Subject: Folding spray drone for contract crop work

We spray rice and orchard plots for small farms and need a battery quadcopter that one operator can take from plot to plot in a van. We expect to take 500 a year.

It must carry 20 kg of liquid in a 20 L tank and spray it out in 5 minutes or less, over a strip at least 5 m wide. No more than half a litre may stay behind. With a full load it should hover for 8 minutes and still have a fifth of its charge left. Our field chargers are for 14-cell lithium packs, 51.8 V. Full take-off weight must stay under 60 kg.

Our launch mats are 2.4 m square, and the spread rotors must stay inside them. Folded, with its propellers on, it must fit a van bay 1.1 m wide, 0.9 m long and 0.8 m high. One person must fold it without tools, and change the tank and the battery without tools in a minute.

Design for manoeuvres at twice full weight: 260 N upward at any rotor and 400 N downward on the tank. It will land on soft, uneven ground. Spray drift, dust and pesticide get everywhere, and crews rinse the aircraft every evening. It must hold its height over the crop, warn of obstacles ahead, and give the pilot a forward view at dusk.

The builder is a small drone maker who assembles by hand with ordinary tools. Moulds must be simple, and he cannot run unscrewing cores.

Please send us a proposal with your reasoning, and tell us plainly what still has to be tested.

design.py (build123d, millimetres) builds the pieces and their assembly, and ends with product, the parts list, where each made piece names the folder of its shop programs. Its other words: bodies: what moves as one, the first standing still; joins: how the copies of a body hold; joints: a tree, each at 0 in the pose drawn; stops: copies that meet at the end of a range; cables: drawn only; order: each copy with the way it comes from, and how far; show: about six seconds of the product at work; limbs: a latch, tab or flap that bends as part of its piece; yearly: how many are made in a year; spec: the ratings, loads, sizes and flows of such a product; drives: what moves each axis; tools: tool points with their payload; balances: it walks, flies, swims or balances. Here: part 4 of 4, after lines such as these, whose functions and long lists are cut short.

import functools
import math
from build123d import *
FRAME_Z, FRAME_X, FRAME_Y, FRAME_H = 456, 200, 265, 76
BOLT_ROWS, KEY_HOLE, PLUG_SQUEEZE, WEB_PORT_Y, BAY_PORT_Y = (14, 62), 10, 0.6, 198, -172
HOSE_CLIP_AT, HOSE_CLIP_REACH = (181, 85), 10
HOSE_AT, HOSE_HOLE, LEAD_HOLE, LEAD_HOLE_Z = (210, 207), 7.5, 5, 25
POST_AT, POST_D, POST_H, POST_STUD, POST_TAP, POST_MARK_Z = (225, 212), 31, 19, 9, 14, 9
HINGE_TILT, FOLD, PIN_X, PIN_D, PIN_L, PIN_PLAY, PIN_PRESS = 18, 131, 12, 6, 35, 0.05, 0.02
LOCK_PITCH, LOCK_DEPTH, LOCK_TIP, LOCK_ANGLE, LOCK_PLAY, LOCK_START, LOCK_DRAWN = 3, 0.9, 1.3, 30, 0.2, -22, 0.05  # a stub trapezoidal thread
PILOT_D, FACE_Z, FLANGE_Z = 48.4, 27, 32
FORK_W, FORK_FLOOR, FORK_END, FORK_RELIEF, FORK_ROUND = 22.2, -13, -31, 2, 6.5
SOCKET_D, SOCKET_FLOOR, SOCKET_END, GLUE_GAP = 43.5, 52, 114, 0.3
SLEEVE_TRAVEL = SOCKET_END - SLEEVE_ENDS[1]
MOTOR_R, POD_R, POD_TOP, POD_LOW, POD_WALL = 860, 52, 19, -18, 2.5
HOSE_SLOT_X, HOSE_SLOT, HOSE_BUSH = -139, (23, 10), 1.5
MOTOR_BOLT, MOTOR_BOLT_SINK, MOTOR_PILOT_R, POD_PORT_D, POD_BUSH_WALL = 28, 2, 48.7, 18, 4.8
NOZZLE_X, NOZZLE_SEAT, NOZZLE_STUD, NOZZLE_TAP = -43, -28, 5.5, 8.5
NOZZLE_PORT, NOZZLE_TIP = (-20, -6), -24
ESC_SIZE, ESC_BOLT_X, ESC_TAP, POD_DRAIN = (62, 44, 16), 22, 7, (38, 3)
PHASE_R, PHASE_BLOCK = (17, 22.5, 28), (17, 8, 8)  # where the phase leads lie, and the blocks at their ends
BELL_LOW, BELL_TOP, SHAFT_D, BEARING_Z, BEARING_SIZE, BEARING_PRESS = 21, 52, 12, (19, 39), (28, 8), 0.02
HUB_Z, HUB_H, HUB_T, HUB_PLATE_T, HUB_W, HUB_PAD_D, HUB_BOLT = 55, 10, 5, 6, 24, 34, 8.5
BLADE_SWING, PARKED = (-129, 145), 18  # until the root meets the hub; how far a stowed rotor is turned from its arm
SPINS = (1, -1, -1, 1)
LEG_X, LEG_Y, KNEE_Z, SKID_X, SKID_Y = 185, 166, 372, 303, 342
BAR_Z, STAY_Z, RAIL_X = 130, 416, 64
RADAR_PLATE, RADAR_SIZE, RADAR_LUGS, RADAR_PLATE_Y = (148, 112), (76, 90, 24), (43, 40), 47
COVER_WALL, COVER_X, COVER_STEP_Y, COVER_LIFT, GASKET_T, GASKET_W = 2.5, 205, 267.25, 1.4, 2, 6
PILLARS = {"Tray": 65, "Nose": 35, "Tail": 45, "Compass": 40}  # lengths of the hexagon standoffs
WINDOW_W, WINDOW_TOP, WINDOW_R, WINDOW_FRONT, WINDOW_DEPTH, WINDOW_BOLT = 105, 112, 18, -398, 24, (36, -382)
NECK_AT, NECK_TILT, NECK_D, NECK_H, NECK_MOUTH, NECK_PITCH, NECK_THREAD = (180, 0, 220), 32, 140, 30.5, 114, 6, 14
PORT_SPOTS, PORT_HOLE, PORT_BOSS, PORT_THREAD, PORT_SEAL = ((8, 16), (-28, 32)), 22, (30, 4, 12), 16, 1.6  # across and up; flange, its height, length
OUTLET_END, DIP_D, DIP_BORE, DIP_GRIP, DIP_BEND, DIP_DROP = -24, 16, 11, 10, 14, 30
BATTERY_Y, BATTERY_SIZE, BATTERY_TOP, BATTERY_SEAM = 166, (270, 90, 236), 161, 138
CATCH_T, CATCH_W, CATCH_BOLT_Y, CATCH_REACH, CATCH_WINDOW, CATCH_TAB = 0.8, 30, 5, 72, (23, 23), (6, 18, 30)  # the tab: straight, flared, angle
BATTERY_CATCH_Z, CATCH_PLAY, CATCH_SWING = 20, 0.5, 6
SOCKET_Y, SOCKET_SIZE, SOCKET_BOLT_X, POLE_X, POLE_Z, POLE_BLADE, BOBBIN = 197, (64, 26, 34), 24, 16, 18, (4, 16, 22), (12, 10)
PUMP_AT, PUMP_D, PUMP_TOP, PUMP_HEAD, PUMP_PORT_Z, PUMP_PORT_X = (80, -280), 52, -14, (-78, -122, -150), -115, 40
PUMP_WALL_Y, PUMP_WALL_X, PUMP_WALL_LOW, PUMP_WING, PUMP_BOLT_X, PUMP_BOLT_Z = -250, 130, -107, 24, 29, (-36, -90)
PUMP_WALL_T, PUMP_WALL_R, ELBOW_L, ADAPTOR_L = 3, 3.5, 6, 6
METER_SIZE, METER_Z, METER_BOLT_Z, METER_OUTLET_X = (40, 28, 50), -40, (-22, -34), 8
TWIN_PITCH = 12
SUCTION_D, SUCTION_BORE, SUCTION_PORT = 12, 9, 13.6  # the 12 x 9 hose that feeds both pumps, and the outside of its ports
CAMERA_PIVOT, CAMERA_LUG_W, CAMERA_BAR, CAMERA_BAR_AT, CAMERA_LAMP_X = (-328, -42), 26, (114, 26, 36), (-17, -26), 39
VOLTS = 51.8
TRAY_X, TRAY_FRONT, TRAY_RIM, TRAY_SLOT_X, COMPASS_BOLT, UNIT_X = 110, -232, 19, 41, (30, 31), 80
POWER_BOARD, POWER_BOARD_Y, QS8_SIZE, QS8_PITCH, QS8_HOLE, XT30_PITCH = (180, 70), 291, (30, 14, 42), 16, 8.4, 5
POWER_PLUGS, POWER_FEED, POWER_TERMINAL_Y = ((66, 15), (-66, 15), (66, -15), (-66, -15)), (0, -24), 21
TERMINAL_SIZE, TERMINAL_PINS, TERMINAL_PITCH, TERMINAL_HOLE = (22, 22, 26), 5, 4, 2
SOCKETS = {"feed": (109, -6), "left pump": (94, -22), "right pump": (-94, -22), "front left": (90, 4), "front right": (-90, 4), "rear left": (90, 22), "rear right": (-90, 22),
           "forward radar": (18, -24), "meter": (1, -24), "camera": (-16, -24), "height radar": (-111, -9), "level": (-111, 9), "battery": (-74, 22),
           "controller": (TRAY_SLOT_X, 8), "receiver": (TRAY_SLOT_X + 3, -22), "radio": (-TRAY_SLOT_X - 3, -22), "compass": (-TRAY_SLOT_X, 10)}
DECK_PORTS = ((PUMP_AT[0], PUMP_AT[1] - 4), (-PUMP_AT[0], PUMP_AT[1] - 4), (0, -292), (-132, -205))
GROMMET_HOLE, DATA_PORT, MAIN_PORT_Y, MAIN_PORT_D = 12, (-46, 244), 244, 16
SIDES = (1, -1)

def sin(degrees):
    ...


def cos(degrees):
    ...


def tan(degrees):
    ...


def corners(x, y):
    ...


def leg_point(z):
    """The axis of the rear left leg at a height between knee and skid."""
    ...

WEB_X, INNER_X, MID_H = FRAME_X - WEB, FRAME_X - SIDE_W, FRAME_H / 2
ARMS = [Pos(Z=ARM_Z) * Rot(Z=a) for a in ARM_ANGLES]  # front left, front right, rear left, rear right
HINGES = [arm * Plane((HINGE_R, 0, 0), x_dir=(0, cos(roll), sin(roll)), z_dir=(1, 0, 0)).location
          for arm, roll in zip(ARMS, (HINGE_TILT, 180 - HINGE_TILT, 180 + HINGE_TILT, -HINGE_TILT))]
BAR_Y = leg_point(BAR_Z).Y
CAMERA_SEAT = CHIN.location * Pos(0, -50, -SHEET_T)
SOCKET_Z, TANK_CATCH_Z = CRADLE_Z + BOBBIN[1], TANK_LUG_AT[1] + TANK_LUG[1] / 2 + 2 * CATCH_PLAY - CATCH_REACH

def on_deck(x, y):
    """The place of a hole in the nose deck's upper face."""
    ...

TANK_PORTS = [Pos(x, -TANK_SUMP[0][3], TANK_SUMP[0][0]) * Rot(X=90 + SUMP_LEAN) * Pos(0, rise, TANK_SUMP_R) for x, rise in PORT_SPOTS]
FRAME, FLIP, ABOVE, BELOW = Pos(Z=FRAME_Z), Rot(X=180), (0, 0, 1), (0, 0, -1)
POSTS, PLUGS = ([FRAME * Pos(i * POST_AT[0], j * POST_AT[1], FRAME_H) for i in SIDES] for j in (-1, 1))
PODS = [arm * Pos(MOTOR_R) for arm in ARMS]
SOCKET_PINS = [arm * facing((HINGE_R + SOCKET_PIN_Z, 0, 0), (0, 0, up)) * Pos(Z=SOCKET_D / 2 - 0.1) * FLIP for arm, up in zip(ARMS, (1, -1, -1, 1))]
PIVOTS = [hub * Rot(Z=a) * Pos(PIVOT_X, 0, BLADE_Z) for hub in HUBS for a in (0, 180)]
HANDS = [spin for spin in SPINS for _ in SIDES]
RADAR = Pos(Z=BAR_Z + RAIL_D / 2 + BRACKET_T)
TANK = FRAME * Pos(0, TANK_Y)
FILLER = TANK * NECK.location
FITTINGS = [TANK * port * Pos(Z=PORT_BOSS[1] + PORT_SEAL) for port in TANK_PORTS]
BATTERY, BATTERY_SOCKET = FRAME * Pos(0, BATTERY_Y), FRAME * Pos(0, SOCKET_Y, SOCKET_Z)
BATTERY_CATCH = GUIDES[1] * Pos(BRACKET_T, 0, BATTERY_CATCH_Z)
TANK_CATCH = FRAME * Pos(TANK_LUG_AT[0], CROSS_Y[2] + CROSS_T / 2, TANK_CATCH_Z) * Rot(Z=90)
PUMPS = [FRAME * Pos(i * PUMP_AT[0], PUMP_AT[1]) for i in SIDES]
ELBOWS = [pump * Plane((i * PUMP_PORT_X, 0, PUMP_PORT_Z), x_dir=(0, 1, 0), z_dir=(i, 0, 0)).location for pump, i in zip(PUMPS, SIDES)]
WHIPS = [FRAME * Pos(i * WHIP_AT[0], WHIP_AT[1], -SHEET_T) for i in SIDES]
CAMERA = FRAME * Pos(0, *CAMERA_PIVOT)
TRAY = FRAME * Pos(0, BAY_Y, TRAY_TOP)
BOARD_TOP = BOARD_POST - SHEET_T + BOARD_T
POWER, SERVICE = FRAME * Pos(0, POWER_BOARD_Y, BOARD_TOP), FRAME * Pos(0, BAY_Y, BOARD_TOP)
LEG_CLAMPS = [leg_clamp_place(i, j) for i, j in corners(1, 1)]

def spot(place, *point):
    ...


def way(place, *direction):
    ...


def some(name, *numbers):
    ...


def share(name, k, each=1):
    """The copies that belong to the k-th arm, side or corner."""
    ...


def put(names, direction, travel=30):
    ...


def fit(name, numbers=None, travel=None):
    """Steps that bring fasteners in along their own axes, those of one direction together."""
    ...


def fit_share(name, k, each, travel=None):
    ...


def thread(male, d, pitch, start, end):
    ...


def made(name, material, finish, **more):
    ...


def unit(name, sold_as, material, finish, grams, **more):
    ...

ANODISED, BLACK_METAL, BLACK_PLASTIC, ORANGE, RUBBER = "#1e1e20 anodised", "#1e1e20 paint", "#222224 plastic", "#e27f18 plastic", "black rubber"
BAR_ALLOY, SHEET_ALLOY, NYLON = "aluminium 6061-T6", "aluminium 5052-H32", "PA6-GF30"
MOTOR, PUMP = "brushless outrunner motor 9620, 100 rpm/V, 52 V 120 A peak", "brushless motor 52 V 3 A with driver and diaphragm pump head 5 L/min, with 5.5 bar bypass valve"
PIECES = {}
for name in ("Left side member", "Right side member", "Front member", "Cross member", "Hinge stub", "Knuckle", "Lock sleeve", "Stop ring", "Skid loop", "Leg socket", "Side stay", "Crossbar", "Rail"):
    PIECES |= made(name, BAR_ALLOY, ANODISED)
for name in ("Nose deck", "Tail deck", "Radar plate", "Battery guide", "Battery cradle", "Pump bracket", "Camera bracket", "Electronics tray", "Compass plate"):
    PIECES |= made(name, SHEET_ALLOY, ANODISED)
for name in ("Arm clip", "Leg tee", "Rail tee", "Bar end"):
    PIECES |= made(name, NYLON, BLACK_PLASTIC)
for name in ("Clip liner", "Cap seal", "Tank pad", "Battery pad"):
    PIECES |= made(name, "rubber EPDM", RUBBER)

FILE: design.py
for entry in (
    *(made(name, BAR_ALLOY, ANODISED, threads=[thread(False, 10, 1, *((POST_AT[0] - FRAME_X, POST_AT[1] - FRAME_X, i * z) for z in (MID_H, MID_H - POST_TAP)))])
      for name, i in (("Root block", 1), ("Mirrored root block", -1))),
    made("Antenna post", BAR_ALLOY, ANODISED, threads=[thread(True, 10, 1, (0, 0, -POST_STUD), (0, 0, -2))]),
    made("Propeller hub", "aluminium 7075-T6", ANODISED),
    made("Hub plate", "aluminium 7075-T6", ANODISED),
    made("Pivot bush", "stainless steel 303", "stainless"),
    made("Motor pod", "aluminium A380", BLACK_METAL),
    made("Clamp cap", "aluminium A380", BLACK_METAL),
    made("Nose cover", "ASA", ORANGE),
    made("Tail cover", "ASA", ORANGE),
    made("Radar window", "ASA", BLACK_PLASTIC),
    made("Tail gasket", "foam", RUBBER),
    made("Damping pad", "foam", RUBBER),
    made("Tank", "HDPE", "#f4f4f4 plastic"),
    made("Tank foot", "HDPE", BLACK_PLASTIC),
    made("Tank lug", "HDPE", "#f4f4f4 plastic"),
    made("Filler cap", "HDPE", BLACK_PLASTIC),
    made("Neck ring", "PP", BLACK_PLASTIC),
    *(made(name, "stainless spring steel 301", "blackened steel", flexible=True, folder="battery_catch") for name in ("Battery catch", "Tank catch")),
    made("Leg clamp", "stainless steel 304", "blackened steel", flexible=True),
    made("Power board", "FR4", "green plastic"),
    made("Service board", "FR4", "green plastic"),
    unit("Arm tube", "carbon fibre tube 40 x 37, cut to length and drilled", "carbon fibre", "#2a2a2c plastic", 100),
    unit("Motor stator", MOTOR, "copper", "#6b4a2f paint", 520,
         threads=[thread(False, 4, 0.7, (x, y, POD_TOP), (x, y, POD_TOP + 6)) for x, y in corners(MOTOR_BOLT, MOTOR_BOLT)]),
    unit("Motor rotor", MOTOR, "steel", BLACK_METAL, 310,
         threads=[thread(False, 4, 0.7, (x, y, HUB_Z), (x, y, HUB_Z - 7)) for x, y in corners(HUB_BOLT, HUB_BOLT)]),
    unit("Motor controller", "potted sensorless motor controller (ESC) 14S 52 V 120 A, with supply and signal tails and three phase sockets", "aluminium", "dark grey paint", 120,
         threads=[thread(False, 3, 0.5, (i * ESC_BOLT_X, 0, 0), (i * ESC_BOLT_X, 0, ESC_TAP)) for i in SIDES]),
    unit("Left blade", "folding propeller blade 36 x 19 CCW", "carbon-filled nylon", "#2e2e30 plastic", 105),
    unit("Right blade", "folding propeller blade 36 x 19 CW", "carbon-filled nylon", "#2e2e30 plastic", 105),
    unit("Blade washer", "PTFE shim washer 10.5 x 20 x 1", "PTFE", BLACK_PLASTIC, 0.5),
    unit("Nozzle", "flat-fan spray nozzle 110-03 with drip stop, M8 x 1 stud and swivelling 6 mm push-in port", "acetal", "#b4b4b4 plastic", 11,
         threads=[thread(True, 8, 1, (0, 0, 0), (0, 0, NOZZLE_STUD))]),
    unit("Antenna", "helical satellite antenna, M8 x 1 base", "ABS", BLACK_PLASTIC, 25, threads=[thread(True, 8, 1, (0, 0, 0), (0, 0, -8))]),
    unit("Height radar", "terrain radar 24 GHz, 12 V 2 W, CAN, IP67", "PC", "#3a3a3c plastic", 80),
    unit("Forward radar", "obstacle radar 24 GHz, 12 V 2 W, CAN, IP67", "PC", BLACK_PLASTIC, 80),
    unit("Left nose tape", "self-adhesive foam sealing tape 6 x 2", "foam", RUBBER, 1),
    unit("Right nose tape", "self-adhesive foam sealing tape 6 x 2, second length", "foam", RUBBER, 1),
    unit("Nose top tape", "self-adhesive foam sealing tape 6 x 2, third length", "foam", RUBBER, 1),
    unit("Tail top tape", "self-adhesive foam sealing tape 6 x 2, fourth length", "foam", RUBBER, 1),
    unit("Window tape", "self-adhesive foam sealing tape 6 x 2, fifth length", "foam", RUBBER, 1),
    unit("Corner tape", "self-adhesive foam sealing tape 6 x 4", "foam", RUBBER, 0.3),
    unit("Tank boss", "spin-weld tank fitting, M16 x 1.5 inside", "HDPE", "#f4f4f4 plastic", 3,
         threads=[thread(False, PORT_THREAD, 1.5, (0, 0, PORT_BOSS[1]), (0, 0, PORT_BOSS[1] - PORT_BOSS[2]))]),
    unit("Port seal", "flat seal 16 x 24 x 2", "rubber FKM", RUBBER, 1),
    unit("Root plug", "screw plug M10 x 1 with hexagon socket", "aluminium", ANODISED, 1.5, threads=[thread(True, 10, 1, (0, 0, -1), (0, 0, -9))]),
    unit("Blanking plug", "rubber blanking plug for a 10 mm hole", "rubber EPDM", RUBBER, 0.3),
    unit("Duct grommet", "cable grommet 25 x 19, for a 3 mm wall", "rubber EPDM", RUBBER, 2),
    unit("Main grommet", "cable grommet 16 x 10.5", "rubber EPDM", RUBBER, 1),
    unit("Tube grommet", "oval grommet 23 x 10", "rubber EPDM", RUBBER, 1),
    unit("Deck grommet", "cable grommet 12 x 8", "rubber EPDM", RUBBER, 1),
    unit("Bulkhead grommet", "cable grommet 25 x 19", "rubber EPDM", RUBBER, 2),
    unit("Pod grommet", "cable grommet 18 x 15", "rubber EPDM", RUBBER, 1),
    unit("Cap vent", "duckbill vent valve 6 mm", "silicone", RUBBER, 1),
    unit("Outlet valve", "self-closing quick coupling M16 x 1.5 with 50 mesh filter, for 12 mm hose", "acetal", BLACK_PLASTIC, 16, threads=[thread(True, PORT_THREAD, 1.5, (0, 0, 0), (0, 0, -PORT_BOSS[2]))]),
    unit("Dip elbow", "moulded 90 degree hose elbow 11 x 16, legs cut to length", "rubber FKM", RUBBER, 9),
    unit("Level switch", "liquid level switch M16 x 1.5, 5 V, with M8 socket", "PP", BLACK_PLASTIC, 12, threads=[thread(True, PORT_THREAD, 1.5, (0, 0, 0), (0, 0, -PORT_BOSS[2]))]),
    unit("Strainer", "filler strainer basket 112 mm", "PP", "#d8d8d8 plastic", 25),
    unit("Battery", "lithium polymer battery pack 14S 51.8 V 28 Ah, in a hard case, with protection, thermistor, CAN fuel gauge, fuse and switch", "ABS", "#29292b plastic", 9500),
    unit("Battery socket", "anti-spark blade socket 60 V, 300 A continuous and 500 A for 60 s, with CAN data pins", "PBT", "#e0b020 plastic", 130,
         threads=[thread(False, 4, 0.7, (i * SOCKET_BOLT_X, 0, 0), (i * SOCKET_BOLT_X, 0, 9)) for i in SIDES]),
    unit("Socket bobbin", "rubber bobbin 12 x 10, M4 male and female", "rubber NBR", RUBBER, 4,
         threads=[thread(True, 4, 0.7, (0, 0, 0), (0, 0, 7)), thread(False, 4, 0.7, (0, 0, -BOBBIN[1]), (0, 0, 5 - BOBBIN[1]))]),
    unit("Pump case", PUMP, "PA6", BLACK_PLASTIC, 230,
         threads=[thread(False, 4, 0.7, (i * PUMP_BOLT_X, PUMP_WALL_Y - PUMP_AT[1], z), (i * PUMP_BOLT_X, PUMP_WALL_Y - PUMP_AT[1] - 6, z)) for i in SIDES for z in PUMP_BOLT_Z]),
    unit("Pump rotor", PUMP, "steel", "steel", 70),
    unit("Flow meter", "two-way flow meter 10 L/min, 12 V 1 W, with a 12 mm inlet and two 8 mm outlets", "PP", "#c4c4c4 plastic", 60, threads=[thread(False, 3, 0.5, (0, 0, z), (0, -8, z)) for z in METER_BOLT_Z]),
    unit("Hose adaptor", "push-in stem adaptor for 8 mm hose", "acetal", BLACK_PLASTIC, 2),
    unit("Hose elbow", "push-in twin stem elbow for 6 mm hose", "acetal", BLACK_PLASTIC, 5),
    unit("Hose clip", "P-clip for 6 mm hose", "PA6", BLACK_PLASTIC, 1),
    unit("Camera", "FPV camera with two lamps, 12 V 6 W, IP67", "PC", BLACK_PLASTIC, 95),
    unit("Motor plug", "power connector QS8, 110 A continuous and 300 A peak, mated pair", "PA6", BLACK_PLASTIC, 40),
    unit("Feed plug", "power connector XT30, mated pair", "PA6", "#e0b020 plastic", 3),
    unit("Power terminal", "solder-in power terminal M10, 25 pins, 320 A continuous and 500 A for 60 s, with cable lug and boot", "brass", RUBBER, 60),
    unit("Flight controller", "agricultural flight controller 12 V 4 W, with gyroscopes, accelerometers and barometer", "aluminium", "aluminium", 90),
    unit("Satellite receiver", "dual-antenna RTK receiver 12 V 2 W", "aluminium", "aluminium", 70),
    unit("Radio link", "2.4 GHz control and video link 12 V 4 W, with two antenna sockets", "ABS", "#d8d8d8 plastic", 55),
    unit("Radio whip", "2.4 GHz whip antenna on a sealed M6 bulkhead socket", "TPU", BLACK_PLASTIC, 12, threads=[thread(True, 6, 1, (0, 0, 0), (0, 0, 9))]),
    unit("Compass", "GNSS and compass module 5 V 0.5 W", "ABS", "#d8d8d8 plastic", 40),
    *(unit(f"{name} pillar", f"hexagon standoff M3 x {length}, male and female", "aluminium", "aluminium", round(length / 17, 1),
           threads=[thread(True, 3, 0.5, (0, 0, 0), (0, 0, -6)), thread(False, 3, 0.5, (0, 0, length), (0, 0, length - 9))]) for name, length in PILLARS.items()),
):
    PIECES |= entry
# Screws without a lock nut have a locking patch; the patch is not listed
# The blade bolts are drawn tight on their bushes with 6 N m, which nips each washer by 0.05; the clamp screws take 1.5 N m.
STANDARD = {
    "ISO7380 M5x12": ["Frame screw"], "ISO4762 M5x16": ["Root screw"], "ISO4762 M6x16": ["Stub screw"], "ISO10642 M5x30": ["Blade bolt"], "ISO7040 M5": ["Blade nut"],
    "ISO4762 M4x20": ["Clamp screw"], "ISO4762 M4x16": ["Hub screw"], "ISO7380 M4x40": ["Motor screw", "Leg bolt"], "ISO4762 M4x10": ["Socket screw"],
    "ISO4762 M4x12": ["Bar bolt"], "ISO4762 M4x40": ["Camera bolt"], "ISO4762 M3x10": ["Radar screw"], "ISO4762 M3x20": ["Ring screw"], "ISO7380 M3x10": ["Window screw"],
    "ISO7380 M4x6": ["Connector screw", "Ear screw"], "ISO7380 M4x8": ["Deck screw", "Pump screw", "Chin screw", "Guide screw", "Key screw", "Hose screw"],
    "ISO7380 M4x10": ["Bracket screw", "Clip screw"], "ISO7380 M3x8": ["Controller screw", "Meter screw", "Stirrup screw", "Tray screw", "Cover screw"],
    "ISO7380 M3x6": ["Board screw", "Compass screw", "Catch screw"], "TAPPING 2.9x9.5": ["Tee screw"], "TAPPING 2.9x6.5": ["Plate screw"],
    "STUD M3x8": ["Catch stud"], "CLINCH M3": ["Clinch nut"], "CLINCH M4": ["Guide nut"], "STANDOFF M3x10": ["Board standoff"],
    "ISO10511 M4": ["Leg nut", "Bar nut", "Camera nut"], "ISO10511 M3": ["Radar nut", "Stirrup nut", "Window nut", "Ring nut", "Catch nut"], "ISO4035 M6": ["Whip nut"],
    "INSERT M4x6": ["Chin insert"], "ISO2338 6x35": ["Hinge pin"], "ISO2338 4x10": ["Root dowel"], "ISO2338 4x8": ["Pod dowel"], "ISO2338 4x6": ["Socket pin"],
    "ORING 40x2": ["Sleeve O-ring"], "BEARING 6001": ["Bearing outer ring", "Bearing inner ring"], "DIN6799 9": ["Shaft clip"],
}
PIECES |= {name: {"bought": size} for size, names in STANDARD.items() for name in names}

CORNERS = ("front left", "front right", "rear left", "rear right")
BLADES = [f"{'Left' if hand > 0 else 'Right'} blade-{HANDS[:k + 1].count(hand)}" for k, hand in enumerate(HANDS)]
BLOCKS = ["Mirrored root block-1", "Root block-1", "Root block-2", "Mirrored root block-2"]
BODIES, JOINTS, JOINS, STOPS, DRIVES, ROOT_STEPS, ARM_STEPS, POD_STEPS, PROPELLER_STEPS = {"frame": []}, [], [], [], [], [], [], [], []
for k, (corner, hinge, pod) in enumerate(zip(CORNERS, HINGES, PODS)):
    n, arm, rotor, along = k + 1, f"{corner} arm", f"{corner} rotor", way(hinge, 0, 0, 1)
    BODIES[arm] = [*(f"{name}-{n}" for name in ("Knuckle", "Sleeve O-ring", "Stop ring", "Arm tube", "Socket pin", "Tube grommet", "Motor pod", "Pod dowel", "Clamp cap", "Key screw",
                                                  "Pod grommet", "Motor controller", "Nozzle", "Motor stator")),
                   *share("Bearing outer ring", k, 2), *share("Clamp screw", k, 4), *share("Motor screw", k, 4), *share("Controller screw", k, 2)]
    BODIES[f"{corner} sleeve"] = [f"Lock sleeve-{n}"]
    BODIES[rotor] = [*(f"{name}-{n}" for name in ("Motor rotor", "Shaft clip", "Propeller hub", "Hub plate")), *share("Bearing inner ring", k, 2), *share("Hub screw", k, 4),
                     *share("Blade bolt", k, 2), *share("Blade nut", k, 2), *share("Pivot bush", k, 2), *share("Blade washer", k, 2), *share("Blade washer", k + 4, 2)]
    JOINTS += [
        {"name": f"{corner} fold", "type": "hinge", "on": "frame", "moves": arm, "at": spot(hinge, PIN_X, 0, 0), "axis": way(hinge, 0, 1, 0), "range": [0, FOLD],
         "after": {f"{corner} lock": SLEEVE_TRAVEL / LOCK_PITCH * 360, f"{corner} blade 1": 90 * SPINS[k], f"{corner} blade 2": -90 * SPINS[k], rotor: PARKED},
         "holds_by": [f"Lock sleeve-{n}", f"Knuckle-{n}"]},
        {"name": f"{corner} lock", "type": "screw", "on": arm, "moves": f"{corner} sleeve", "at": spot(hinge, 0, 0, 0), "axis": along, "pitch": LOCK_PITCH,
         "range": [0, SLEEVE_TRAVEL / LOCK_PITCH * 360], "comes_out": True},
        {"name": rotor, "type": "hinge", "on": arm, "moves": rotor, "at": spot(pod, 0, 0, BEARING_Z[1]), "axis": [0, 0, SPINS[k]]},
    ]
    # 0.095 N m an ampere: 70 A in the windings for good, 120 A at the peak; 4,200 rpm under load
    DRIVES.append({"joint": rotor, "by": [f"Motor stator-{n}", f"Motor rotor-{n}"], "rated": 6.6, "peak": 11.4, "speed": 25200})
    STOPS += [{"joint": f"{corner} fold", "at": 0, "between": [f"Knuckle-{n}", f"Hinge stub-{n}"]},
              {"joint": f"{corner} fold", "at": FOLD, "between": [f"Arm tube-{n}", f"Clip liner-{n}"]}]
    for b in (0, 1):
        blade = f"{corner} blade {b + 1}"
        BODIES[blade] = [BLADES[2 * k + b]]
        JOINTS.append({"name": blade, "type": "hinge", "on": rotor, "moves": blade, "at": spot(PIVOTS[2 * k + b], 0, 0, 0), "axis": [0, 0, SPINS[k]], "range": list(BLADE_SWING),
                       "holds_by": [f"Blade washer-{2 * k + b + 1}", BLADES[2 * k + b]]})
    JOINS += [[f"Hinge pin-{n}", f"Hinge stub-{n}", "press"], [f"Arm tube-{n}", f"Knuckle-{n}", "glue"], [f"Stop ring-{n}", f"Arm tube-{n}", "glue"],
              [f"Clamp cap-{n}", f"Arm tube-{n}", "clamp"], [f"Pod grommet-{n}", f"Motor pod-{n}", "snap"],
              [f"Hinge stub-{n}", BLOCKS[k], "press"], [f"Root dowel-{n}", BLOCKS[k], "press"], [f"Pod dowel-{n}", f"Motor pod-{n}", "press"],
              [f"Socket pin-{n}", f"Knuckle-{n}", "glue"], [f"Tube grommet-{n}", f"Arm tube-{n}", "snap"], [f"Clip liner-{n}", f"Arm clip-{k % 2 + 1}", "glue"],
              *([outer, f"Motor stator-{n}", "press"] for outer in share("Bearing outer ring", k, 2)), *([inner, f"Motor rotor-{n}", "press"] for inner in share("Bearing inner ring", k, 2))]
    # The block is warmed to 120 C to take the stub
    ROOT_STEPS += [
        {"group": f"{corner} root", "steps": [{"put": [BLOCKS[k]]}, put(f"Root dowel-{n}", along, 40), put(f"Hinge stub-{n}", along, 40), *fit("Stub screw", [n], 30),
                                              put(f"Knuckle-{n}", along, 40), put(f"Hinge pin-{n}", way(hinge, 0, 1, 0), 40)]},
        put(f"@{corner} root", (SIDES[k % 2], 0, 0))]
    ARM_STEPS += [put(f"Sleeve O-ring-{n}", along, 85), {**put(f"Lock sleeve-{n}", along, 140), "lead": LOCK_PITCH, "at": spot(hinge, 0, 0, 0)}, put(f"Arm tube-{n}", along, 70),
                  put(f"Socket pin-{n}", way(SOCKET_PINS[k], 0, 0, -1), 10), put(f"Stop ring-{n}", along, 315), put(f"Tube grommet-{n}", BELOW, 10)]
    # The stator is bolted to the press's fixture. A tube through the empty lower seat backs the upper inner ring as the shaft goes in;
    # the lower bearing is then pressed on both rings at once, with the rotor's hub pad on the anvil.
    POD_STEPS += [
        {"group": f"{corner} motor", "steps": [
            {"put": [f"Motor stator-{n}"]}, put([f"Bearing outer ring-{2 * n}", f"Bearing inner ring-{2 * n}"], ABOVE, 10), put(f"Motor rotor-{n}", ABOVE, 35),
            put([f"Bearing outer ring-{2 * n - 1}", f"Bearing inner ring-{2 * n - 1}"], BELOW, 15), put(f"Shaft clip-{n}", way(pod, -1, 0, 0), 16)]},
        {"group": f"{corner} pod", "steps": [{"put": [f"Motor pod-{n}"]}, put([f"Nozzle-{n}", f"Pod dowel-{n}"], BELOW, 12), put(f"Pod grommet-{n}", way(pod, 1, 0, 0), 12),
                                             put(f"Motor controller-{n}", ABOVE, 40), *fit_share("Controller screw", k, 2)]},
        put(f"@{corner} pod", BELOW, 45), put(f"Clamp cap-{n}", ABOVE), *fit_share("Clamp screw", k, 4), *fit("Key screw", [n]),
        put(f"@{corner} motor", ABOVE), *fit_share("Motor screw", k, 4, 45)]
    # The hub's screws stay captive under the plate
    PROPELLER_STEPS += [
        {"group": f"{corner} propeller", "steps": [
            {"put": [f"Propeller hub-{n}"]}, *fit_share("Hub screw", k, 4), put(share("Pivot bush", k, 2), ABOVE), put(share("Blade washer", k, 2), ABOVE), put(BLADES[2 * k:2 * n], ABOVE),
            put(share("Blade washer", k + 4, 2), ABOVE), put(f"Hub plate-{n}", ABOVE), *fit_share("Blade bolt", k, 2, 35), *fit_share("Blade nut", k, 2)]},
        put(f"@{corner} propeller", ABOVE)]

for k, side in enumerate(("left", "right")):
    BODIES[f"{side} pump"] = [f"Pump rotor-{k + 1}"]
    JOINTS.append({"name": f"{side} pump", "type": "hinge", "on": "frame", "moves": f"{side} pump", "at": spot(PUMPS[k], 0, 0, PUMP_HEAD[0]), "axis": [0, 0, 1]})
    DRIVES.append({"joint": f"{side} pump", "by": [f"Pump case-{k + 1}", f"Pump rotor-{k + 1}"], "rated": 0.2, "peak": 0.4, "speed": 18000})
BODIES |= {
    "camera": ["Camera-1"],
    "tank": ["Tank-1", *share("Tank foot", 0, 4), "Tank lug-1", *some("Tank boss", 1, 2), *some("Port seal", 1, 2), "Outlet valve-1", "Level switch-1",
             "Dip elbow-1", "Strainer-1", "Neck ring-1", "Ring screw-1", "Ring nut-1"],
    "cap": ["Filler cap-1", "Cap seal-1", "Cap vent-1"],
    "battery": ["Battery-1"],
}
JOINTS += [
    {"name": "camera tilt", "type": "hinge", "on": "frame", "moves": "camera", "at": spot(CAMERA, 0, 0, 0), "axis": [1, 0, 0], "range": [-85, 89], "holds_by": ["Camera bracket-1", "Camera-1"]},
    # The hose and the level lead are unplugged before the tank is lifted; they are drawn on the frame
    {"name": "tank lift", "type": "slide", "on": "frame", "moves": "tank", "at": spot(TANK, 0, 0, MID_H), "axis": [0, 0, 1], "range": [0, 250], "comes_out": True,
     "after": {"tank catch": CATCH_SWING}, "holds_by": "hand"},
    {"name": "cap", "type": "screw", "on": "tank", "moves": "cap", "at": spot(FILLER, 0, 0, 0), "axis": way(FILLER, 0, 0, 1), "pitch": NECK_PITCH, "range": [0, NECK_THREAD / NECK_PITCH * 360], "comes_out": True},
    {"name": "battery lift", "type": "slide", "on": "frame", "moves": "battery", "at": spot(FRAME, 0, BATTERY_Y, MID_H), "axis": [0, 0, 1], "range": [0, 215], "comes_out": True,
     "after": {"battery catch": CATCH_SWING}, "holds_by": "hand"},
]
LIMBS = [{"name": name.lower(), "of": f"{name}-1", "box": [[-1, -CATCH_W, 7], [CATCH_W, CATCH_W, 2 * CATCH_REACH]], "at": spot(place, CATCH_T / 2, 0, 7), "axis": way(place, 0, 1, 0),
          "range": [0, CATCH_SWING]} for name, place in (("Battery catch", BATTERY_CATCH), ("Tank catch", TANK_CATCH))]
JOINS += [
    *([f"Bar end-{n}", f"Crossbar-{2 - n % 2}", "glue"] for n in (1, 2, 3, 4)), *([f"Leg clamp-{n}", f"Skid loop-{(n + 1) // 2}", "clamp"] for n in (1, 2, 3, 4)),
    *([f"Tank foot-{n}", "Tank-1", "weld"] for n in (1, 2, 3, 4)), *([f"Tank pad-{n}", f"Cross member-{(n + 1) // 2}", "glue"] for n in (1, 2, 3, 4)),
    *([name, "Tank-1", "weld"] for name in ("Tank lug-1", *some("Tank boss", 1, 2))),
    ["Strainer-1", "Tank-1", "rests"], ["Neck ring-1", "Tank-1", "clamp"], ["Cap seal-1", "Filler cap-1", "press"], ["Cap vent-1", "Filler cap-1", "snap"],
    ["Dip elbow-1", "Outlet valve-1", "press"], ["Window tape-1", "Radar window-1", "glue"],
    *([name, "Battery cradle-1", "glue"] for name in some("Battery pad", 1, 2)), *([name, "Tail deck-1", "glue"] for name in some("Tail gasket", 1, 2)),
    ["Nose top tape-1", "Electronics tray-1", "glue"], ["Tail top tape-1", "Cross member-3", "glue"], *([f"Corner tape-{n}", BLOCKS[k], "glue"] for n, k in enumerate((2, 0, 3, 1), 1)),
    *([name, "Tail deck-1", "snap"] for name in (*some("Main grommet", 1, 2), f"Deck grommet-{len(DECK_PORTS) + 1}")),
    *([name, f"{side} side member-1", how] for k, side in enumerate(("Left", "Right")) for kind, each, how in (("Duct grommet", 3, "snap"), ("Blanking plug", 6, "press")) for name in share(kind, k, each)),
    *([f"Guide nut-{n}", f"Battery guide-{(n + 1) // 2}", "press"] for n in (1, 2, 3, 4)),
    *([name, "Tail deck-1", "press"] for name in (*share("Board standoff", 0, 8), *some("Clinch nut", 5, 6))),
    *([name, "Nose deck-1", "press"] for name in share("Board standoff", 1, 8)), *([name, "Nose deck-1", "snap"] for name in share("Deck grommet", 0, len(DECK_PORTS))),
    *([name, "Nose deck-1", "glue"] for name in ("Left nose tape-1", "Right nose tape-1")), *([name, "Nose cover-1", "press"] for name in some("Chin insert", 1, 2)),
    *([name, "Battery guide-2", "press"] for name in some("Catch stud", 1, 2)), *([name, "Electronics tray-1", "press"] for name in share("Clinch nut", 0, 4)),
    *([name, "Electronics tray-1", "glue"] for name in ("Damping pad-1", "Satellite receiver-1", "Radio link-1")), ["Flight controller-1", "Damping pad-1", "glue"],
    *([f"Hose {kind}-{n}", f"Pump case-{n}", "press"] for kind in ("adaptor", "elbow") for n in (1, 2)),
    *([name, "Front member-1", "snap"] for name in some("Bulkhead grommet", 1, 2)),
    ["Compass-1", "Compass plate-1", "glue"], ["Forward radar-1", "Radar window-1", "glue"],
    *([name, "Power board-1", "solder"] for name in (*share("Motor plug", 0, 4), "Feed plug-1", *some("Power terminal", 1, 2))),
]

LEFT, RIGHT, AHEAD, BEHIND = (1, 0, 0), (-1, 0, 0), (0, -1, 0), (0, 1, 0)
FRAME_STEPS = [
    {"group": "tank catch", "steps": [{"put": ["Cross member-2"]}, put("Tank catch-1", BEHIND), *fit("Catch screw")]},
    {"put": ["Left side member-1"]}, put(["Front member-1", *some("Cross member", 1, 3)], RIGHT, 35), put("@tank catch", RIGHT, 35), put("Right side member-1", RIGHT, 35),
    *fit("Frame screw", travel=45), *fit("Duct grommet", travel=10), *ROOT_STEPS, *fit("Root screw", travel=45), *fit("Blanking plug", travel=10), put(some("Root plug", 1, 2), ABOVE),
    *(step for k, outward in enumerate((LEFT, RIGHT)) for step in (
        {"group": f"clip {k + 1}", "steps": [{"put": [f"Arm clip-{k + 1}"]}, put(some("Clip liner", k + 1, k + 3), AHEAD, 16)]}, put(f"@clip {k + 1}", outward))),
    *fit("Clip screw"), put([*share("Leg socket", 0, 4), *share("Hose clip", 0, 4)], BELOW), *fit("Socket screw"), *fit("Hose screw"),
    put(some("Tank pad", 1, 2), BEHIND), put(some("Tank pad", 3, 4), AHEAD), *fit("Bulkhead grommet"),
    put(some("Corner tape", 1, 3), BEHIND, 10), put(some("Corner tape", 2, 4), AHEAD, 10), put("Tail top tape-1", ABOVE),
]
TAIL_STEPS = [
    {"group": "guide 1", "steps": [{"put": ["Battery guide-1"]}, put(some("Guide nut", 1, 2), ABOVE, 8)]},
    {"group": "guide 2", "steps": [{"put": ["Battery guide-2"]}, put(some("Guide nut", 3, 4), ABOVE, 8), put(some("Catch stud", 1, 2), LEFT, 10), put("Battery catch-1", RIGHT, 15), *fit("Catch nut")]},
    {"group": "socket", "steps": [{"put": ["Battery socket-1"]}, put(some("Socket bobbin", 1, 2), BELOW, 12)]},
    {"group": "cradle", "steps": [{"put": ["Battery cradle-1"]}, put(some("Battery pad", 1, 2), ABOVE), put("@socket", ABOVE), *fit("Connector screw")]},
    {"group": "power board", "steps": [{"put": ["Power board-1"]}, put([*share("Motor plug", 0, 4), "Feed plug-1", *some("Power terminal", 1, 2)], ABOVE)]},
    {"group": "tail deck", "steps": [
        {"put": ["Tail deck-1"]}, put(share("Board standoff", 0, 8), BELOW, 12), *fit("Clinch nut", (5, 6)), put(some("Tail gasket", 1, 2), ABOVE), *fit("Main grommet"),
        *fit("Deck grommet", [len(DECK_PORTS) + 1]), put(some("Radio whip", 1, 2), BELOW), *fit("Whip nut"), put("@power board", ABOVE), *fit_share("Board screw", 0, 8)]},
    put("@tail deck", BELOW, 140), put("@guide 1", ABOVE, 90), put("@guide 2", ABOVE, 90), *fit("Ear screw"), put("@cradle", BELOW), *fit("Guide screw"),
]
NOSE_STEPS = [
    {"group": "window", "steps": [{"put": ["Radar window-1"]}, put("Forward radar-1", BEHIND), put("Window tape-1", ABOVE, 90)]},
    {"group": "nose deck", "steps": [
        {"put": ["Nose deck-1"]}, put(share("Board standoff", 1, 8), BELOW, 12), *fit_share("Deck grommet", 0, len(DECK_PORTS)), put(["Left nose tape-1", "Right nose tape-1", "Service board-1"], ABOVE),
        *fit_share("Board screw", 1, 8), put("@window", ABOVE), *fit("Window screw"), *fit("Window nut"),
        put("Camera bracket-1", way(CAMERA_SEAT, 0, 0, -1)), *fit("Stirrup screw"), *fit("Stirrup nut")]},
    put("@nose deck", BELOW, 120), *fit("Deck screw"),
    {"group": "pumps", "steps": [{"put": ["Pump bracket-1"]}, put(["Pump case-1", "Pump rotor-1"], AHEAD), put(["Pump case-2", "Pump rotor-2"], AHEAD), put("Flow meter-1", AHEAD),
                                 *fit("Pump screw"), *fit("Meter screw"), put(["Hose elbow-1", "Hose adaptor-2"], LEFT, 15), put(["Hose elbow-2", "Hose adaptor-1"], RIGHT, 15)]},
    put("Camera-1", AHEAD), *fit("Camera bolt", travel=43), *fit("Camera nut", travel=13), put("@pumps", BELOW, 160), *fit("Bracket screw"),
    {"group": "tray", "steps": [
        {"put": ["Electronics tray-1"]}, *fit_share("Clinch nut", 0, 4), put(["Damping pad-1", "Satellite receiver-1", "Radio link-1", "Nose top tape-1"], ABOVE), put("Flight controller-1", ABOVE),
        *fit("Compass pillar"), put("Compass plate-1", ABOVE), *fit("Compass screw"), put("Compass-1", ABOVE)]},
    put("@tray", ABOVE), *fit("Tray screw"), *fit("Tray pillar"), *fit("Nose pillar"), *fit("Tail pillar"), put(some("Antenna post", 1, 2), ABOVE), put(some("Antenna", 1, 2), ABOVE),
]


def slide_on(n):
    """A leg clamp comes down from the leg's end. It follows the knee"""
    start = LEG_CLAMPS[n].position
    knee = Vector(math.copysign(LEG_X, start.X), math.copysign(LEG_Y, start.Y), KNEE_Z)
    return {"put": [f"Leg clamp-{n + 1}"], "path": [list(knee - start), [0, 0, FRAME_Z - KNEE_Z + 30]]}


GEAR_STEPS = [
    *(step for k in (0, 1) for step in (
        {"group": f"stay {k + 1}", "steps": [{"put": [f"Side stay-{k + 1}"]}, put(f"Leg tee-{2 * k + 1}", BEHIND), put(f"Leg tee-{2 * k + 2}", AHEAD)]},
        {"group": f"loop {k + 1}", "steps": [{"put": [f"Skid loop-{k + 1}"]}, *(slide_on(n) for n in (2 * k, 2 * k + 1)),
                                             put(f"@stay {k + 1}", ABOVE, 55), *fit_share("Tee screw", k, 4)]},
        {"group": f"crossbar {k + 1}", "steps": [{"put": [f"Crossbar-{k + 1}"]}, put(f"Rail tee-{k + 1}", LEFT, 175), put(f"Rail tee-{k + 3}", RIGHT, 175),
                                                 put(f"Bar end-{k + 1}", LEFT), put(f"Bar end-{k + 3}", RIGHT)]})),
    {"group": "landing gear", "steps": [
        {"put": ["@crossbar 1"]}, put(some("Rail", 1, 2), AHEAD), put("@crossbar 2", AHEAD), *fit_share("Tee screw", 1, 8), put("Radar plate-1", ABOVE), *fit("Plate screw"),
        put("Height radar-1", ABOVE), *fit("Radar screw"), *fit("Radar nut"), put("@loop 1", LEFT), put("@loop 2", RIGHT), *fit("Bar bolt"), *fit("Bar nut")]},
    put("@landing gear", BELOW, 40), *fit("Leg bolt", travel=43), *fit("Leg nut", travel=13),
]
FILLER_WAY, OUTLET_WAY = way(FILLER, 0, 0, 1), way(TANK_PORTS[0], 0, 0, 1)
# The dip elbow goes in by hand through the filler, and is pushed on mouth down once the outlet valve is tight
DIP_PATH = [way(TANK_PORTS[0], 0, 0, -DIP_GRIP - 2), [0, 0, 2 * DIP_DROP], way(FILLER, 0, 0, 380)]
LAST_STEPS = [
    {"group": "nose cover", "steps": [{"put": ["Nose cover-1"]}, *fit("Chin insert", travel=8)]}, put("@nose cover", ABOVE, 150), put("Tail cover-1", ABOVE, 130), *fit("Cover screw"), *fit("Chin screw"),
    {"group": "cap", "steps": [{"put": ["Filler cap-1"]}, put("Cap seal-1", way(FILLER, 0, 0, -1), 15), put("Cap vent-1", FILLER_WAY, 10)]},
    {"group": "tank", "steps": [
        {"put": ["Tank-1"]}, put(share("Tank foot", 0, 4), BELOW), put("Tank lug-1", BEHIND), put(some("Tank boss", 1, 2), OUTLET_WAY, 15),
        put(some("Port seal", 1, 2), OUTLET_WAY, 10), put(["Outlet valve-1", "Level switch-1"], OUTLET_WAY, 45), {"put": ["Dip elbow-1"], "path": DIP_PATH},
        put("Neck ring-1", FILLER_WAY, 35), *fit("Ring screw", travel=22), *fit("Ring nut", travel=12), put("Strainer-1", FILLER_WAY, 55), {**put("@cap", FILLER_WAY, 18), "lead": NECK_PITCH, "at": spot(FILLER, 0, 0, 0)}]},
    put("@tank", ABOVE, 330), put("Battery-1", ABOVE, 215),
]

# ---------------------------------------------------------------- Leads and hoses

def on(place, *points, body="frame"):
    return [(body, (place * Pos(p)).position) for p in points]

def cable(d, finish, *runs):
    """A lead of diameter d along straight runs, with each corner rounded to five diameters where there is room."""
    bodies, points = zip(*(entry for run in runs for entry in run))
    legs = [b - a for a, b in zip(points, points[1:])]
    ways = [leg.normalized() for leg in legs]
    turns = [0, *(tan(a.get_angle(b) / 2) for a, b in zip(ways, ways[1:])), 0]
    through = [[bodies[0], list(points[0]), list(ways[0])]]
    for k in range(1, len(legs)):
        radius = min(5 * d, *(0.96 * legs[j].length / (turns[j] + turns[j + 1] + 0.01) for j in (k - 1, k)))
        back = max(radius * turns[k], 1)
        through += [[bodies[k], list(points[k] - ways[k - 1] * back), list(ways[k - 1])], [bodies[k], list(points[k] + ways[k] * back), list(ways[k])]]
    return {"d": d, "finish": finish, "through": [*through, [bodies[-1], list(points[-1]), list(ways[-1])]]}


def socket(name, rise=38):
    """Down into a socket of the service board."""
    return on(SERVICE, (*SOCKETS[name], rise - BOARD_TOP), (*SOCKETS[name], 0))


def through_deck(k, across=0):
    return on(FRAME * on_deck(*DECK_PORTS[k]), (across, 0, -12), (across, 0, 26))


def through_web(k, rise):
    """Out of a side member into a root block, along the arm's axis."""
    return on(ARMS[k], *((WEB_PORT_Y / cos(45) + r, 0, rise) for r in (-10, 12)))


def along_arm(k, lane, *ends):
    """Past the hinge's pin and down the tube. Two loose turns there hold 70 of slack; a fold takes 41."""
    (x, y, phase), arm = lane, f"{CORNERS[k]} arm"
    coil = [(COIL_FROM + n * COIL_STEP, COIL_R * cos(phase + 45 * n), COIL_R * sin(phase + 45 * n)) for n in range(17)]
    return [*on(HINGES[k], (x + 1.5, y, FORK_END - 6)), *on(HINGES[k], (x, y, FACE_Z - 6), (x, y, SOCKET_FLOOR + 6), body=arm), *on(PODS[k], *coil, *ends, body=arm)]


def along_duct(i, x, z):
    """From the tail into a side member's open end, and out of its port into the nose."""
    return on(FRAME, (i * x, FRAME_Y + 38, z), (i * x, BAY_PORT_Y, z), (i * (INNER_X - 28), BAY_PORT_Y, z))


RED, HOSE = "#b02018 plastic", "#3c3c40 plastic"
LANES = {1: (-2, 3, 0), -1: (-2, -3, 180), "hose": (-9, 2.5, 270), "signal": (-9, -3.5, 90)}  # place in the knuckle, and angle in the tube
COIL_FROM, COIL_STEP, COIL_R = -385, 13, 14.5
PLUG_TOP, ESC_X, ESC_TOP = BOARD_TOP + QS8_SIZE[2], -ESC_SIZE[0] / 2, POD_LOW + POD_WALL + ESC_SIZE[2]
HOSE_X, HOSE_Z = HOSE_CLIP_AT[0] + HOSE_CLIP_REACH, -4.5

# Supply rails
#   52 V: 136 A in a full hover, 255 A at the motors' rated torque, 440 A at their peak. Battery (its own switch, fuse and protection), socket (300 A, 500 A for 60 s),
#     two 35 mm2 leads that loop over to the power board's terminals (320 A, 500 A for 60 s) and are bolted on with the tail cover off.
#     Each motor: QS8 plug (110 A, 300 A), two 6 mm2 tails (34 A in hover, 64 A rated, 110 A peak), controller in its pod, three phase leads (70 A, 120 A).
#     The tails are threaded before their plug goes on. There is no brake and no encoder.
#   52 V, 7 A: XT30 plug and a twin lead to the service board. Each pump (3 A, driver inside): a fuse there, and a three-core lead with its speed pulse.
#   12 V for flight, 1 A, from either of two 100 V converters through diodes: flight controller, receiver and radio, each on one shielded lead.
#   12 V for what hangs outside, 1 A, from a third converter, with a fuse in each branch: both radars, camera and flow meter.
#   5 V, 0.1 A, from the service board's regulator: compass, and through a fuse the level switch.
#   The flight controller reads the pack's voltage from a divider on the service board, and its current, charge and temperature over CAN from the socket's data lead.
#   Its outputs reach the four motor controllers through the service board, on one signal lead for each arm.
#   Stop: the pilot's disarm switch ends those signals; the battery's switch, or lifting it out, cuts all power.
# The liquid stays outside both covers: tank, flow meter, pump, twin elbow, and a hose into the underside of each root block.
# Each arm's leads and hose share a braided sleeve that is heat-set to the two turns, so that it draws its slack back. Sleeves, ties and the potting of grommets are left out
CABLES = [cable(10.5, finish, on(FRAME, *((i * POLE_X, y, z) for y, z in (
    (SOCKET_Y + SOCKET_SIZE[1] / 2, SOCKET_Z + POLE_Z), (MAIN_PORT_Y, SOCKET_Z + POLE_Z), (MAIN_PORT_Y, 80), (POWER_BOARD_Y + POWER_TERMINAL_Y, 80),
    (POWER_BOARD_Y + POWER_TERMINAL_Y, BOARD_TOP + TERMINAL_SIZE[2]))))) for i, finish in zip(SIDES, (RED, RUBBER))]
for k, corner in enumerate(CORNERS):
    i, front, arm = SIDES[k % 2], k < 2, f"{corner} arm"
    x, y = POWER_PLUGS[k][0], POWER_BOARD_Y + POWER_PLUGS[k][1]
    for pole, finish in ((1, RED), (-1, RUBBER)):
        lead_x, rise, near, far = x + pole * QS8_PITCH / 2, 86 - 4 * pole * i, MID_H + 4.5 * pole, MID_H + 12 * pole
        duct = [(191, 312, far), (191, -140, far), (183, -183, near)] if front else [(176, 298, near), (176, 205, near)]
        CABLES.append(cable(4.5, finish, on(FRAME, (lead_x, y, PLUG_TOP), (lead_x, y, rise), *((i * p[0], *p[1:]) for p in duct)), through_web(k, 4.5 * pole),
                            along_arm(k, LANES[pole], (-100, 3 * pole, -3), (-45, 3 * pole, -3), (ESC_X, 3 * pole, -4))))
    duct = [(150, -152, MID_H)] if front else [(140, BAY_PORT_Y, MID_H), (178, BAY_PORT_Y, MID_H), (178, 178, MID_H)]
    CABLES.append(cable(3.5, RUBBER, socket(corner)[::-1], on(FRAME, *((i * p[0], *p[1:]) for p in duct)), through_web(k, 0), along_arm(k, LANES["signal"], (-100, 0, 3), (-46, 0, 2), (ESC_X, 0, -2))))
    j, outlet = (-1, ELBOW_L + TWIN_PITCH) if front else (1, ELBOW_L)
    # The rear hose dips under the pump bracket's wing before it rises
    under = [(HOSE_AT[0], -HOSE_AT[1], PUMP_PORT_Z + 25)] if front else [
        (130, -190, -130), (155, -205, -70), (206, -222, -22), (206, -135, -9), (HOSE_X, -105, HOSE_Z), (HOSE_X, 105, HOSE_Z), (207, 135, -9), (HOSE_AT[0], 170, -42), (*HOSE_AT, -42)]
    CABLES.append(cable(6, HOSE, on(ELBOWS[k % 2], (16, 0, outlet), (38, 0, outlet)), on(FRAME, *((i * p[0], *p[1:]) for p in under)),
                        on(FRAME, (i * HOSE_AT[0], j * HOSE_AT[1], MID_H - 5), (i * (HOSE_AT[0] + 14), j * (HOSE_AT[1] + 15), MID_H - 5)),
                        along_arm(k, LANES["hose"], (HOSE_SLOT_X - 13, 0, -10), (HOSE_SLOT_X + 20, 0, NOZZLE_SEAT + NOZZLE_PORT[1]), (NOZZLE_X + NOZZLE_PORT[0], 0, NOZZLE_SEAT + NOZZLE_PORT[1]))))
    # The phase leads are plugged in with the motor held beside the cup, and lie down in three quarters of a turn
    CABLES += [{"d": 4.5, "finish": RUBBER, "through": [[arm, spot(PODS[k], r * cos(a), r * sin(a), ESC_TOP + 3.5 + a / 27), way(PODS[k], -sin(a), cos(a), 0)] for a in range(0, 271, 45)]} for r in PHASE_R]
for k, (i, side) in enumerate(zip(SIDES, ("left", "right"))):
    x, y = i * PUMP_AT[0], PUMP_AT[1]
    CABLES += [
        cable(4.5, RUBBER, on(FRAME, (x, DECK_PORTS[k][1] - 4, PUMP_TOP)), through_deck(k)[1:], on(FRAME, (x - i * 16, -245, 40)), socket(f"{side} pump", 40)),
        cable(8, HOSE, on(FRAME, (i * METER_OUTLET_X, PUMP_WALL_Y - METER_SIZE[1] / 2, METER_Z - METER_SIZE[2] / 2 - 12),
                          (i * METER_OUTLET_X, y, PUMP_PORT_Z), (x - i * (PUMP_PORT_X + ADAPTOR_L), y, PUMP_PORT_Z))),
        cable(2, RUBBER, on(POSTS[k], (0, 0, POST_H - 8), (0, 0, LEAD_HOLE_Z - MID_H)),
              on(FRAME, (i * 210, -POST_AT[1], MID_H + LEAD_HOLE_Z), (i * 208, -WEB_PORT_Y, MID_H + 7.5), (i * 186, -WEB_PORT_Y, MID_H + 7.5), (i * 182, BAY_PORT_Y, MID_H + 7),
                 (i * 155, BAY_PORT_Y, MID_H + 7), (i * 145, -200, 64), (128, -200 + 8 * k, 64), (128, -200 + 8 * k, 88), (UNIT_X + 23, -200 + 8 * k, 88))),
        cable(2.5, RUBBER, on(WHIPS[k], (0, 0, 9), (0, 0, 62)), along_duct(i, 184, MID_H - 6),
              on(FRAME, (-122, -164 - 8 * k, 56), (-122, -164 - 8 * k, 86), (-UNIT_X - 23, -164 - 8 * k, 86))),
    ]
CABLES += [
    cable(5, RUBBER, on(POWER, (*POWER_FEED, 17), (*POWER_FEED, 92)), along_duct(1, 186, MID_H + 1), socket("feed")),
    cable(4, RUBBER, on(BATTERY_SOCKET, (-27, SOCKET_SIZE[1] / 2, POLE_Z), (-27, 28, POLE_Z)), on(FRAME, (*DATA_PORT, -28), (*DATA_PORT, 70)), along_duct(-1, 186, MID_H + 1), socket("battery")),
    cable(SUCTION_D, HOSE, on(FITTINGS[0], (0, 0, 28), (0, 0, 80)), on(FRAME, (0, -195, METER_Z - 16), (0, PUMP_WALL_Y + 12, METER_Z - 16))),
    cable(3, RUBBER, on(FITTINGS[1], (0, 0, 14), (0, 0, 50)), on(FRAME, (-128, -205, -60)), through_deck(3, 2.2), socket("level", 30)),
    cable(4, RUBBER, on(RADAR, (-20, -RADAR_SIZE[1] / 2, 4), (-20, -75, 4), (-RAIL_X - 12, -110, 4)),
          on(Pos(), (-RAIL_X - 12, -150, BAR_Z + 4), (-RAIL_X - 12, -245, BAR_Z + 4), (-RAIL_X - 40, 13 - BAR_Y, BAR_Z + 4), (-190, 16 - BAR_Y, BAR_Z + 4), (-246, 16 - BAR_Y, BAR_Z + 4),
             *((15 - leg_point(z).X, -leg_point(z).Y, z) for z in (BAR_Z + 40, KNEE_Z - 20))),
          on(FRAME, (-134, -205, -55)), through_deck(3, -1.7), socket("height radar", 28)),
    cable(4, RUBBER, on(CAMERA, (0, CAMERA_BAR_AT[0] + CAMERA_BAR[1] / 2, -32), (0, 24, -32), body="camera"), through_deck(2, -1.7), on(FRAME, (-10, -240, 36)), socket("camera", 36)),
    cable(3, RUBBER, on(FRAME, (6, PUMP_WALL_Y - METER_SIZE[1], -30), (3, -300, -30)), through_deck(2, 2.2), on(FRAME, (2, -240, 36)), socket("meter", 36)),
    cable(4, RUBBER, on(FRAME, (20, WINDOW_FRONT + COVER_WALL + 16, 62), (20, -340, 62), (20, -245, 36)), socket("forward radar", 36)),
    cable(5, RUBBER, on(TRAY, (25, SOCKETS["controller"][1], 16), (*SOCKETS["controller"], 16)), socket("controller")[1:]),
    *(cable(4, RUBBER, on(TRAY, (i * (UNIT_X - 23), -19, 12), (i * TRAY_SLOT_X, -19, 12)), socket(name)[1:]) for i, name in zip(SIDES, ("receiver", "radio"))),
    cable(3, RUBBER, on(TRAY, (-27, 10, PILLARS["Compass"] + 8), (-TRAY_SLOT_X - 2, 10, PILLARS["Compass"] + 8)), socket("compass")[1:]),
]

THRUST = 260
SPINNING = [f"{corner} rotor" for corner in CORNERS] + ["left pump", "right pump"]
product = {
    "name": "Agricultural spraying quadcopter, 20 L",
    "yearly": 500,
    "pieces": PIECES,
    "bodies": BODIES,
    "joins": JOINS,
    "joints": JOINTS,
    "stops": STOPS,
    "drives": DRIVES,
    "tools": [{"on": "Tank-1", "at": spot(TANK, 0, 0, MID_H), "payload_kg": 20}],
    "balances": True,
    "limbs": LIMBS,
    "cables": CABLES,
    "order": [*FRAME_STEPS, *TAIL_STEPS, *NOSE_STEPS, *GEAR_STEPS, *ARM_STEPS, *POD_STEPS, *LAST_STEPS, *PROPELLER_STEPS],
    "show": [
        {"move": {**{name: 2160 + PARKED for name in SPINNING}, "camera tilt": 25}, "seconds": 3, "steady": True},
        {"move": {f"{corner} blade {b}": angle * spin for corner, spin in zip(CORNERS, SPINS) for b, angle in ((1, 90), (2, -90))}, "seconds": 0.7},
        {"move": {f"{corner} lock": SLEEVE_TRAVEL / LOCK_PITCH * 360 for corner in CORNERS}, "seconds": 0.8},
        {"move": {f"{corner} fold": FOLD for corner in CORNERS}, "seconds": 1.6},
    ],
    "spec": {"grams": 30500, "volts": VOLTS, "watts": 7000,
             "loads": [*({"on": f"Motor stator-{n}", "newtons": THRUST, "way": ABOVE, "at": spot(pod, 0, 0, BELL_TOP)} for n, pod in ((1, PODS[0]), (4, PODS[3]))),
                       {"on": "Tank-1", "newtons": 400, "way": BELOW}],
             "flows": [{"of": "water", "bar": 0.05, "in": spot(FILLER, 0, 0, -70), "out": spot(FITTINGS[0], 0, 0, 27), "bore": 8},
                       {"of": "water", "bar": 3, "in": spot(PUMPS[0], 1 - PUMP_PORT_X, 0, PUMP_PORT_Z), "out": spot(PUMPS[0], PUMP_PORT_X - 1, 0, PUMP_PORT_Z), "bore": 4},
                       {"of": "water", "bar": 3, "in": spot(PODS[0], NOZZLE_X + NOZZLE_PORT[0] + 1, 0, NOZZLE_SEAT + NOZZLE_PORT[1]),
                        "out": spot(PODS[0], NOZZLE_X, 0, NOZZLE_SEAT + NOZZLE_TIP + 2), "bore": 1}]},
}
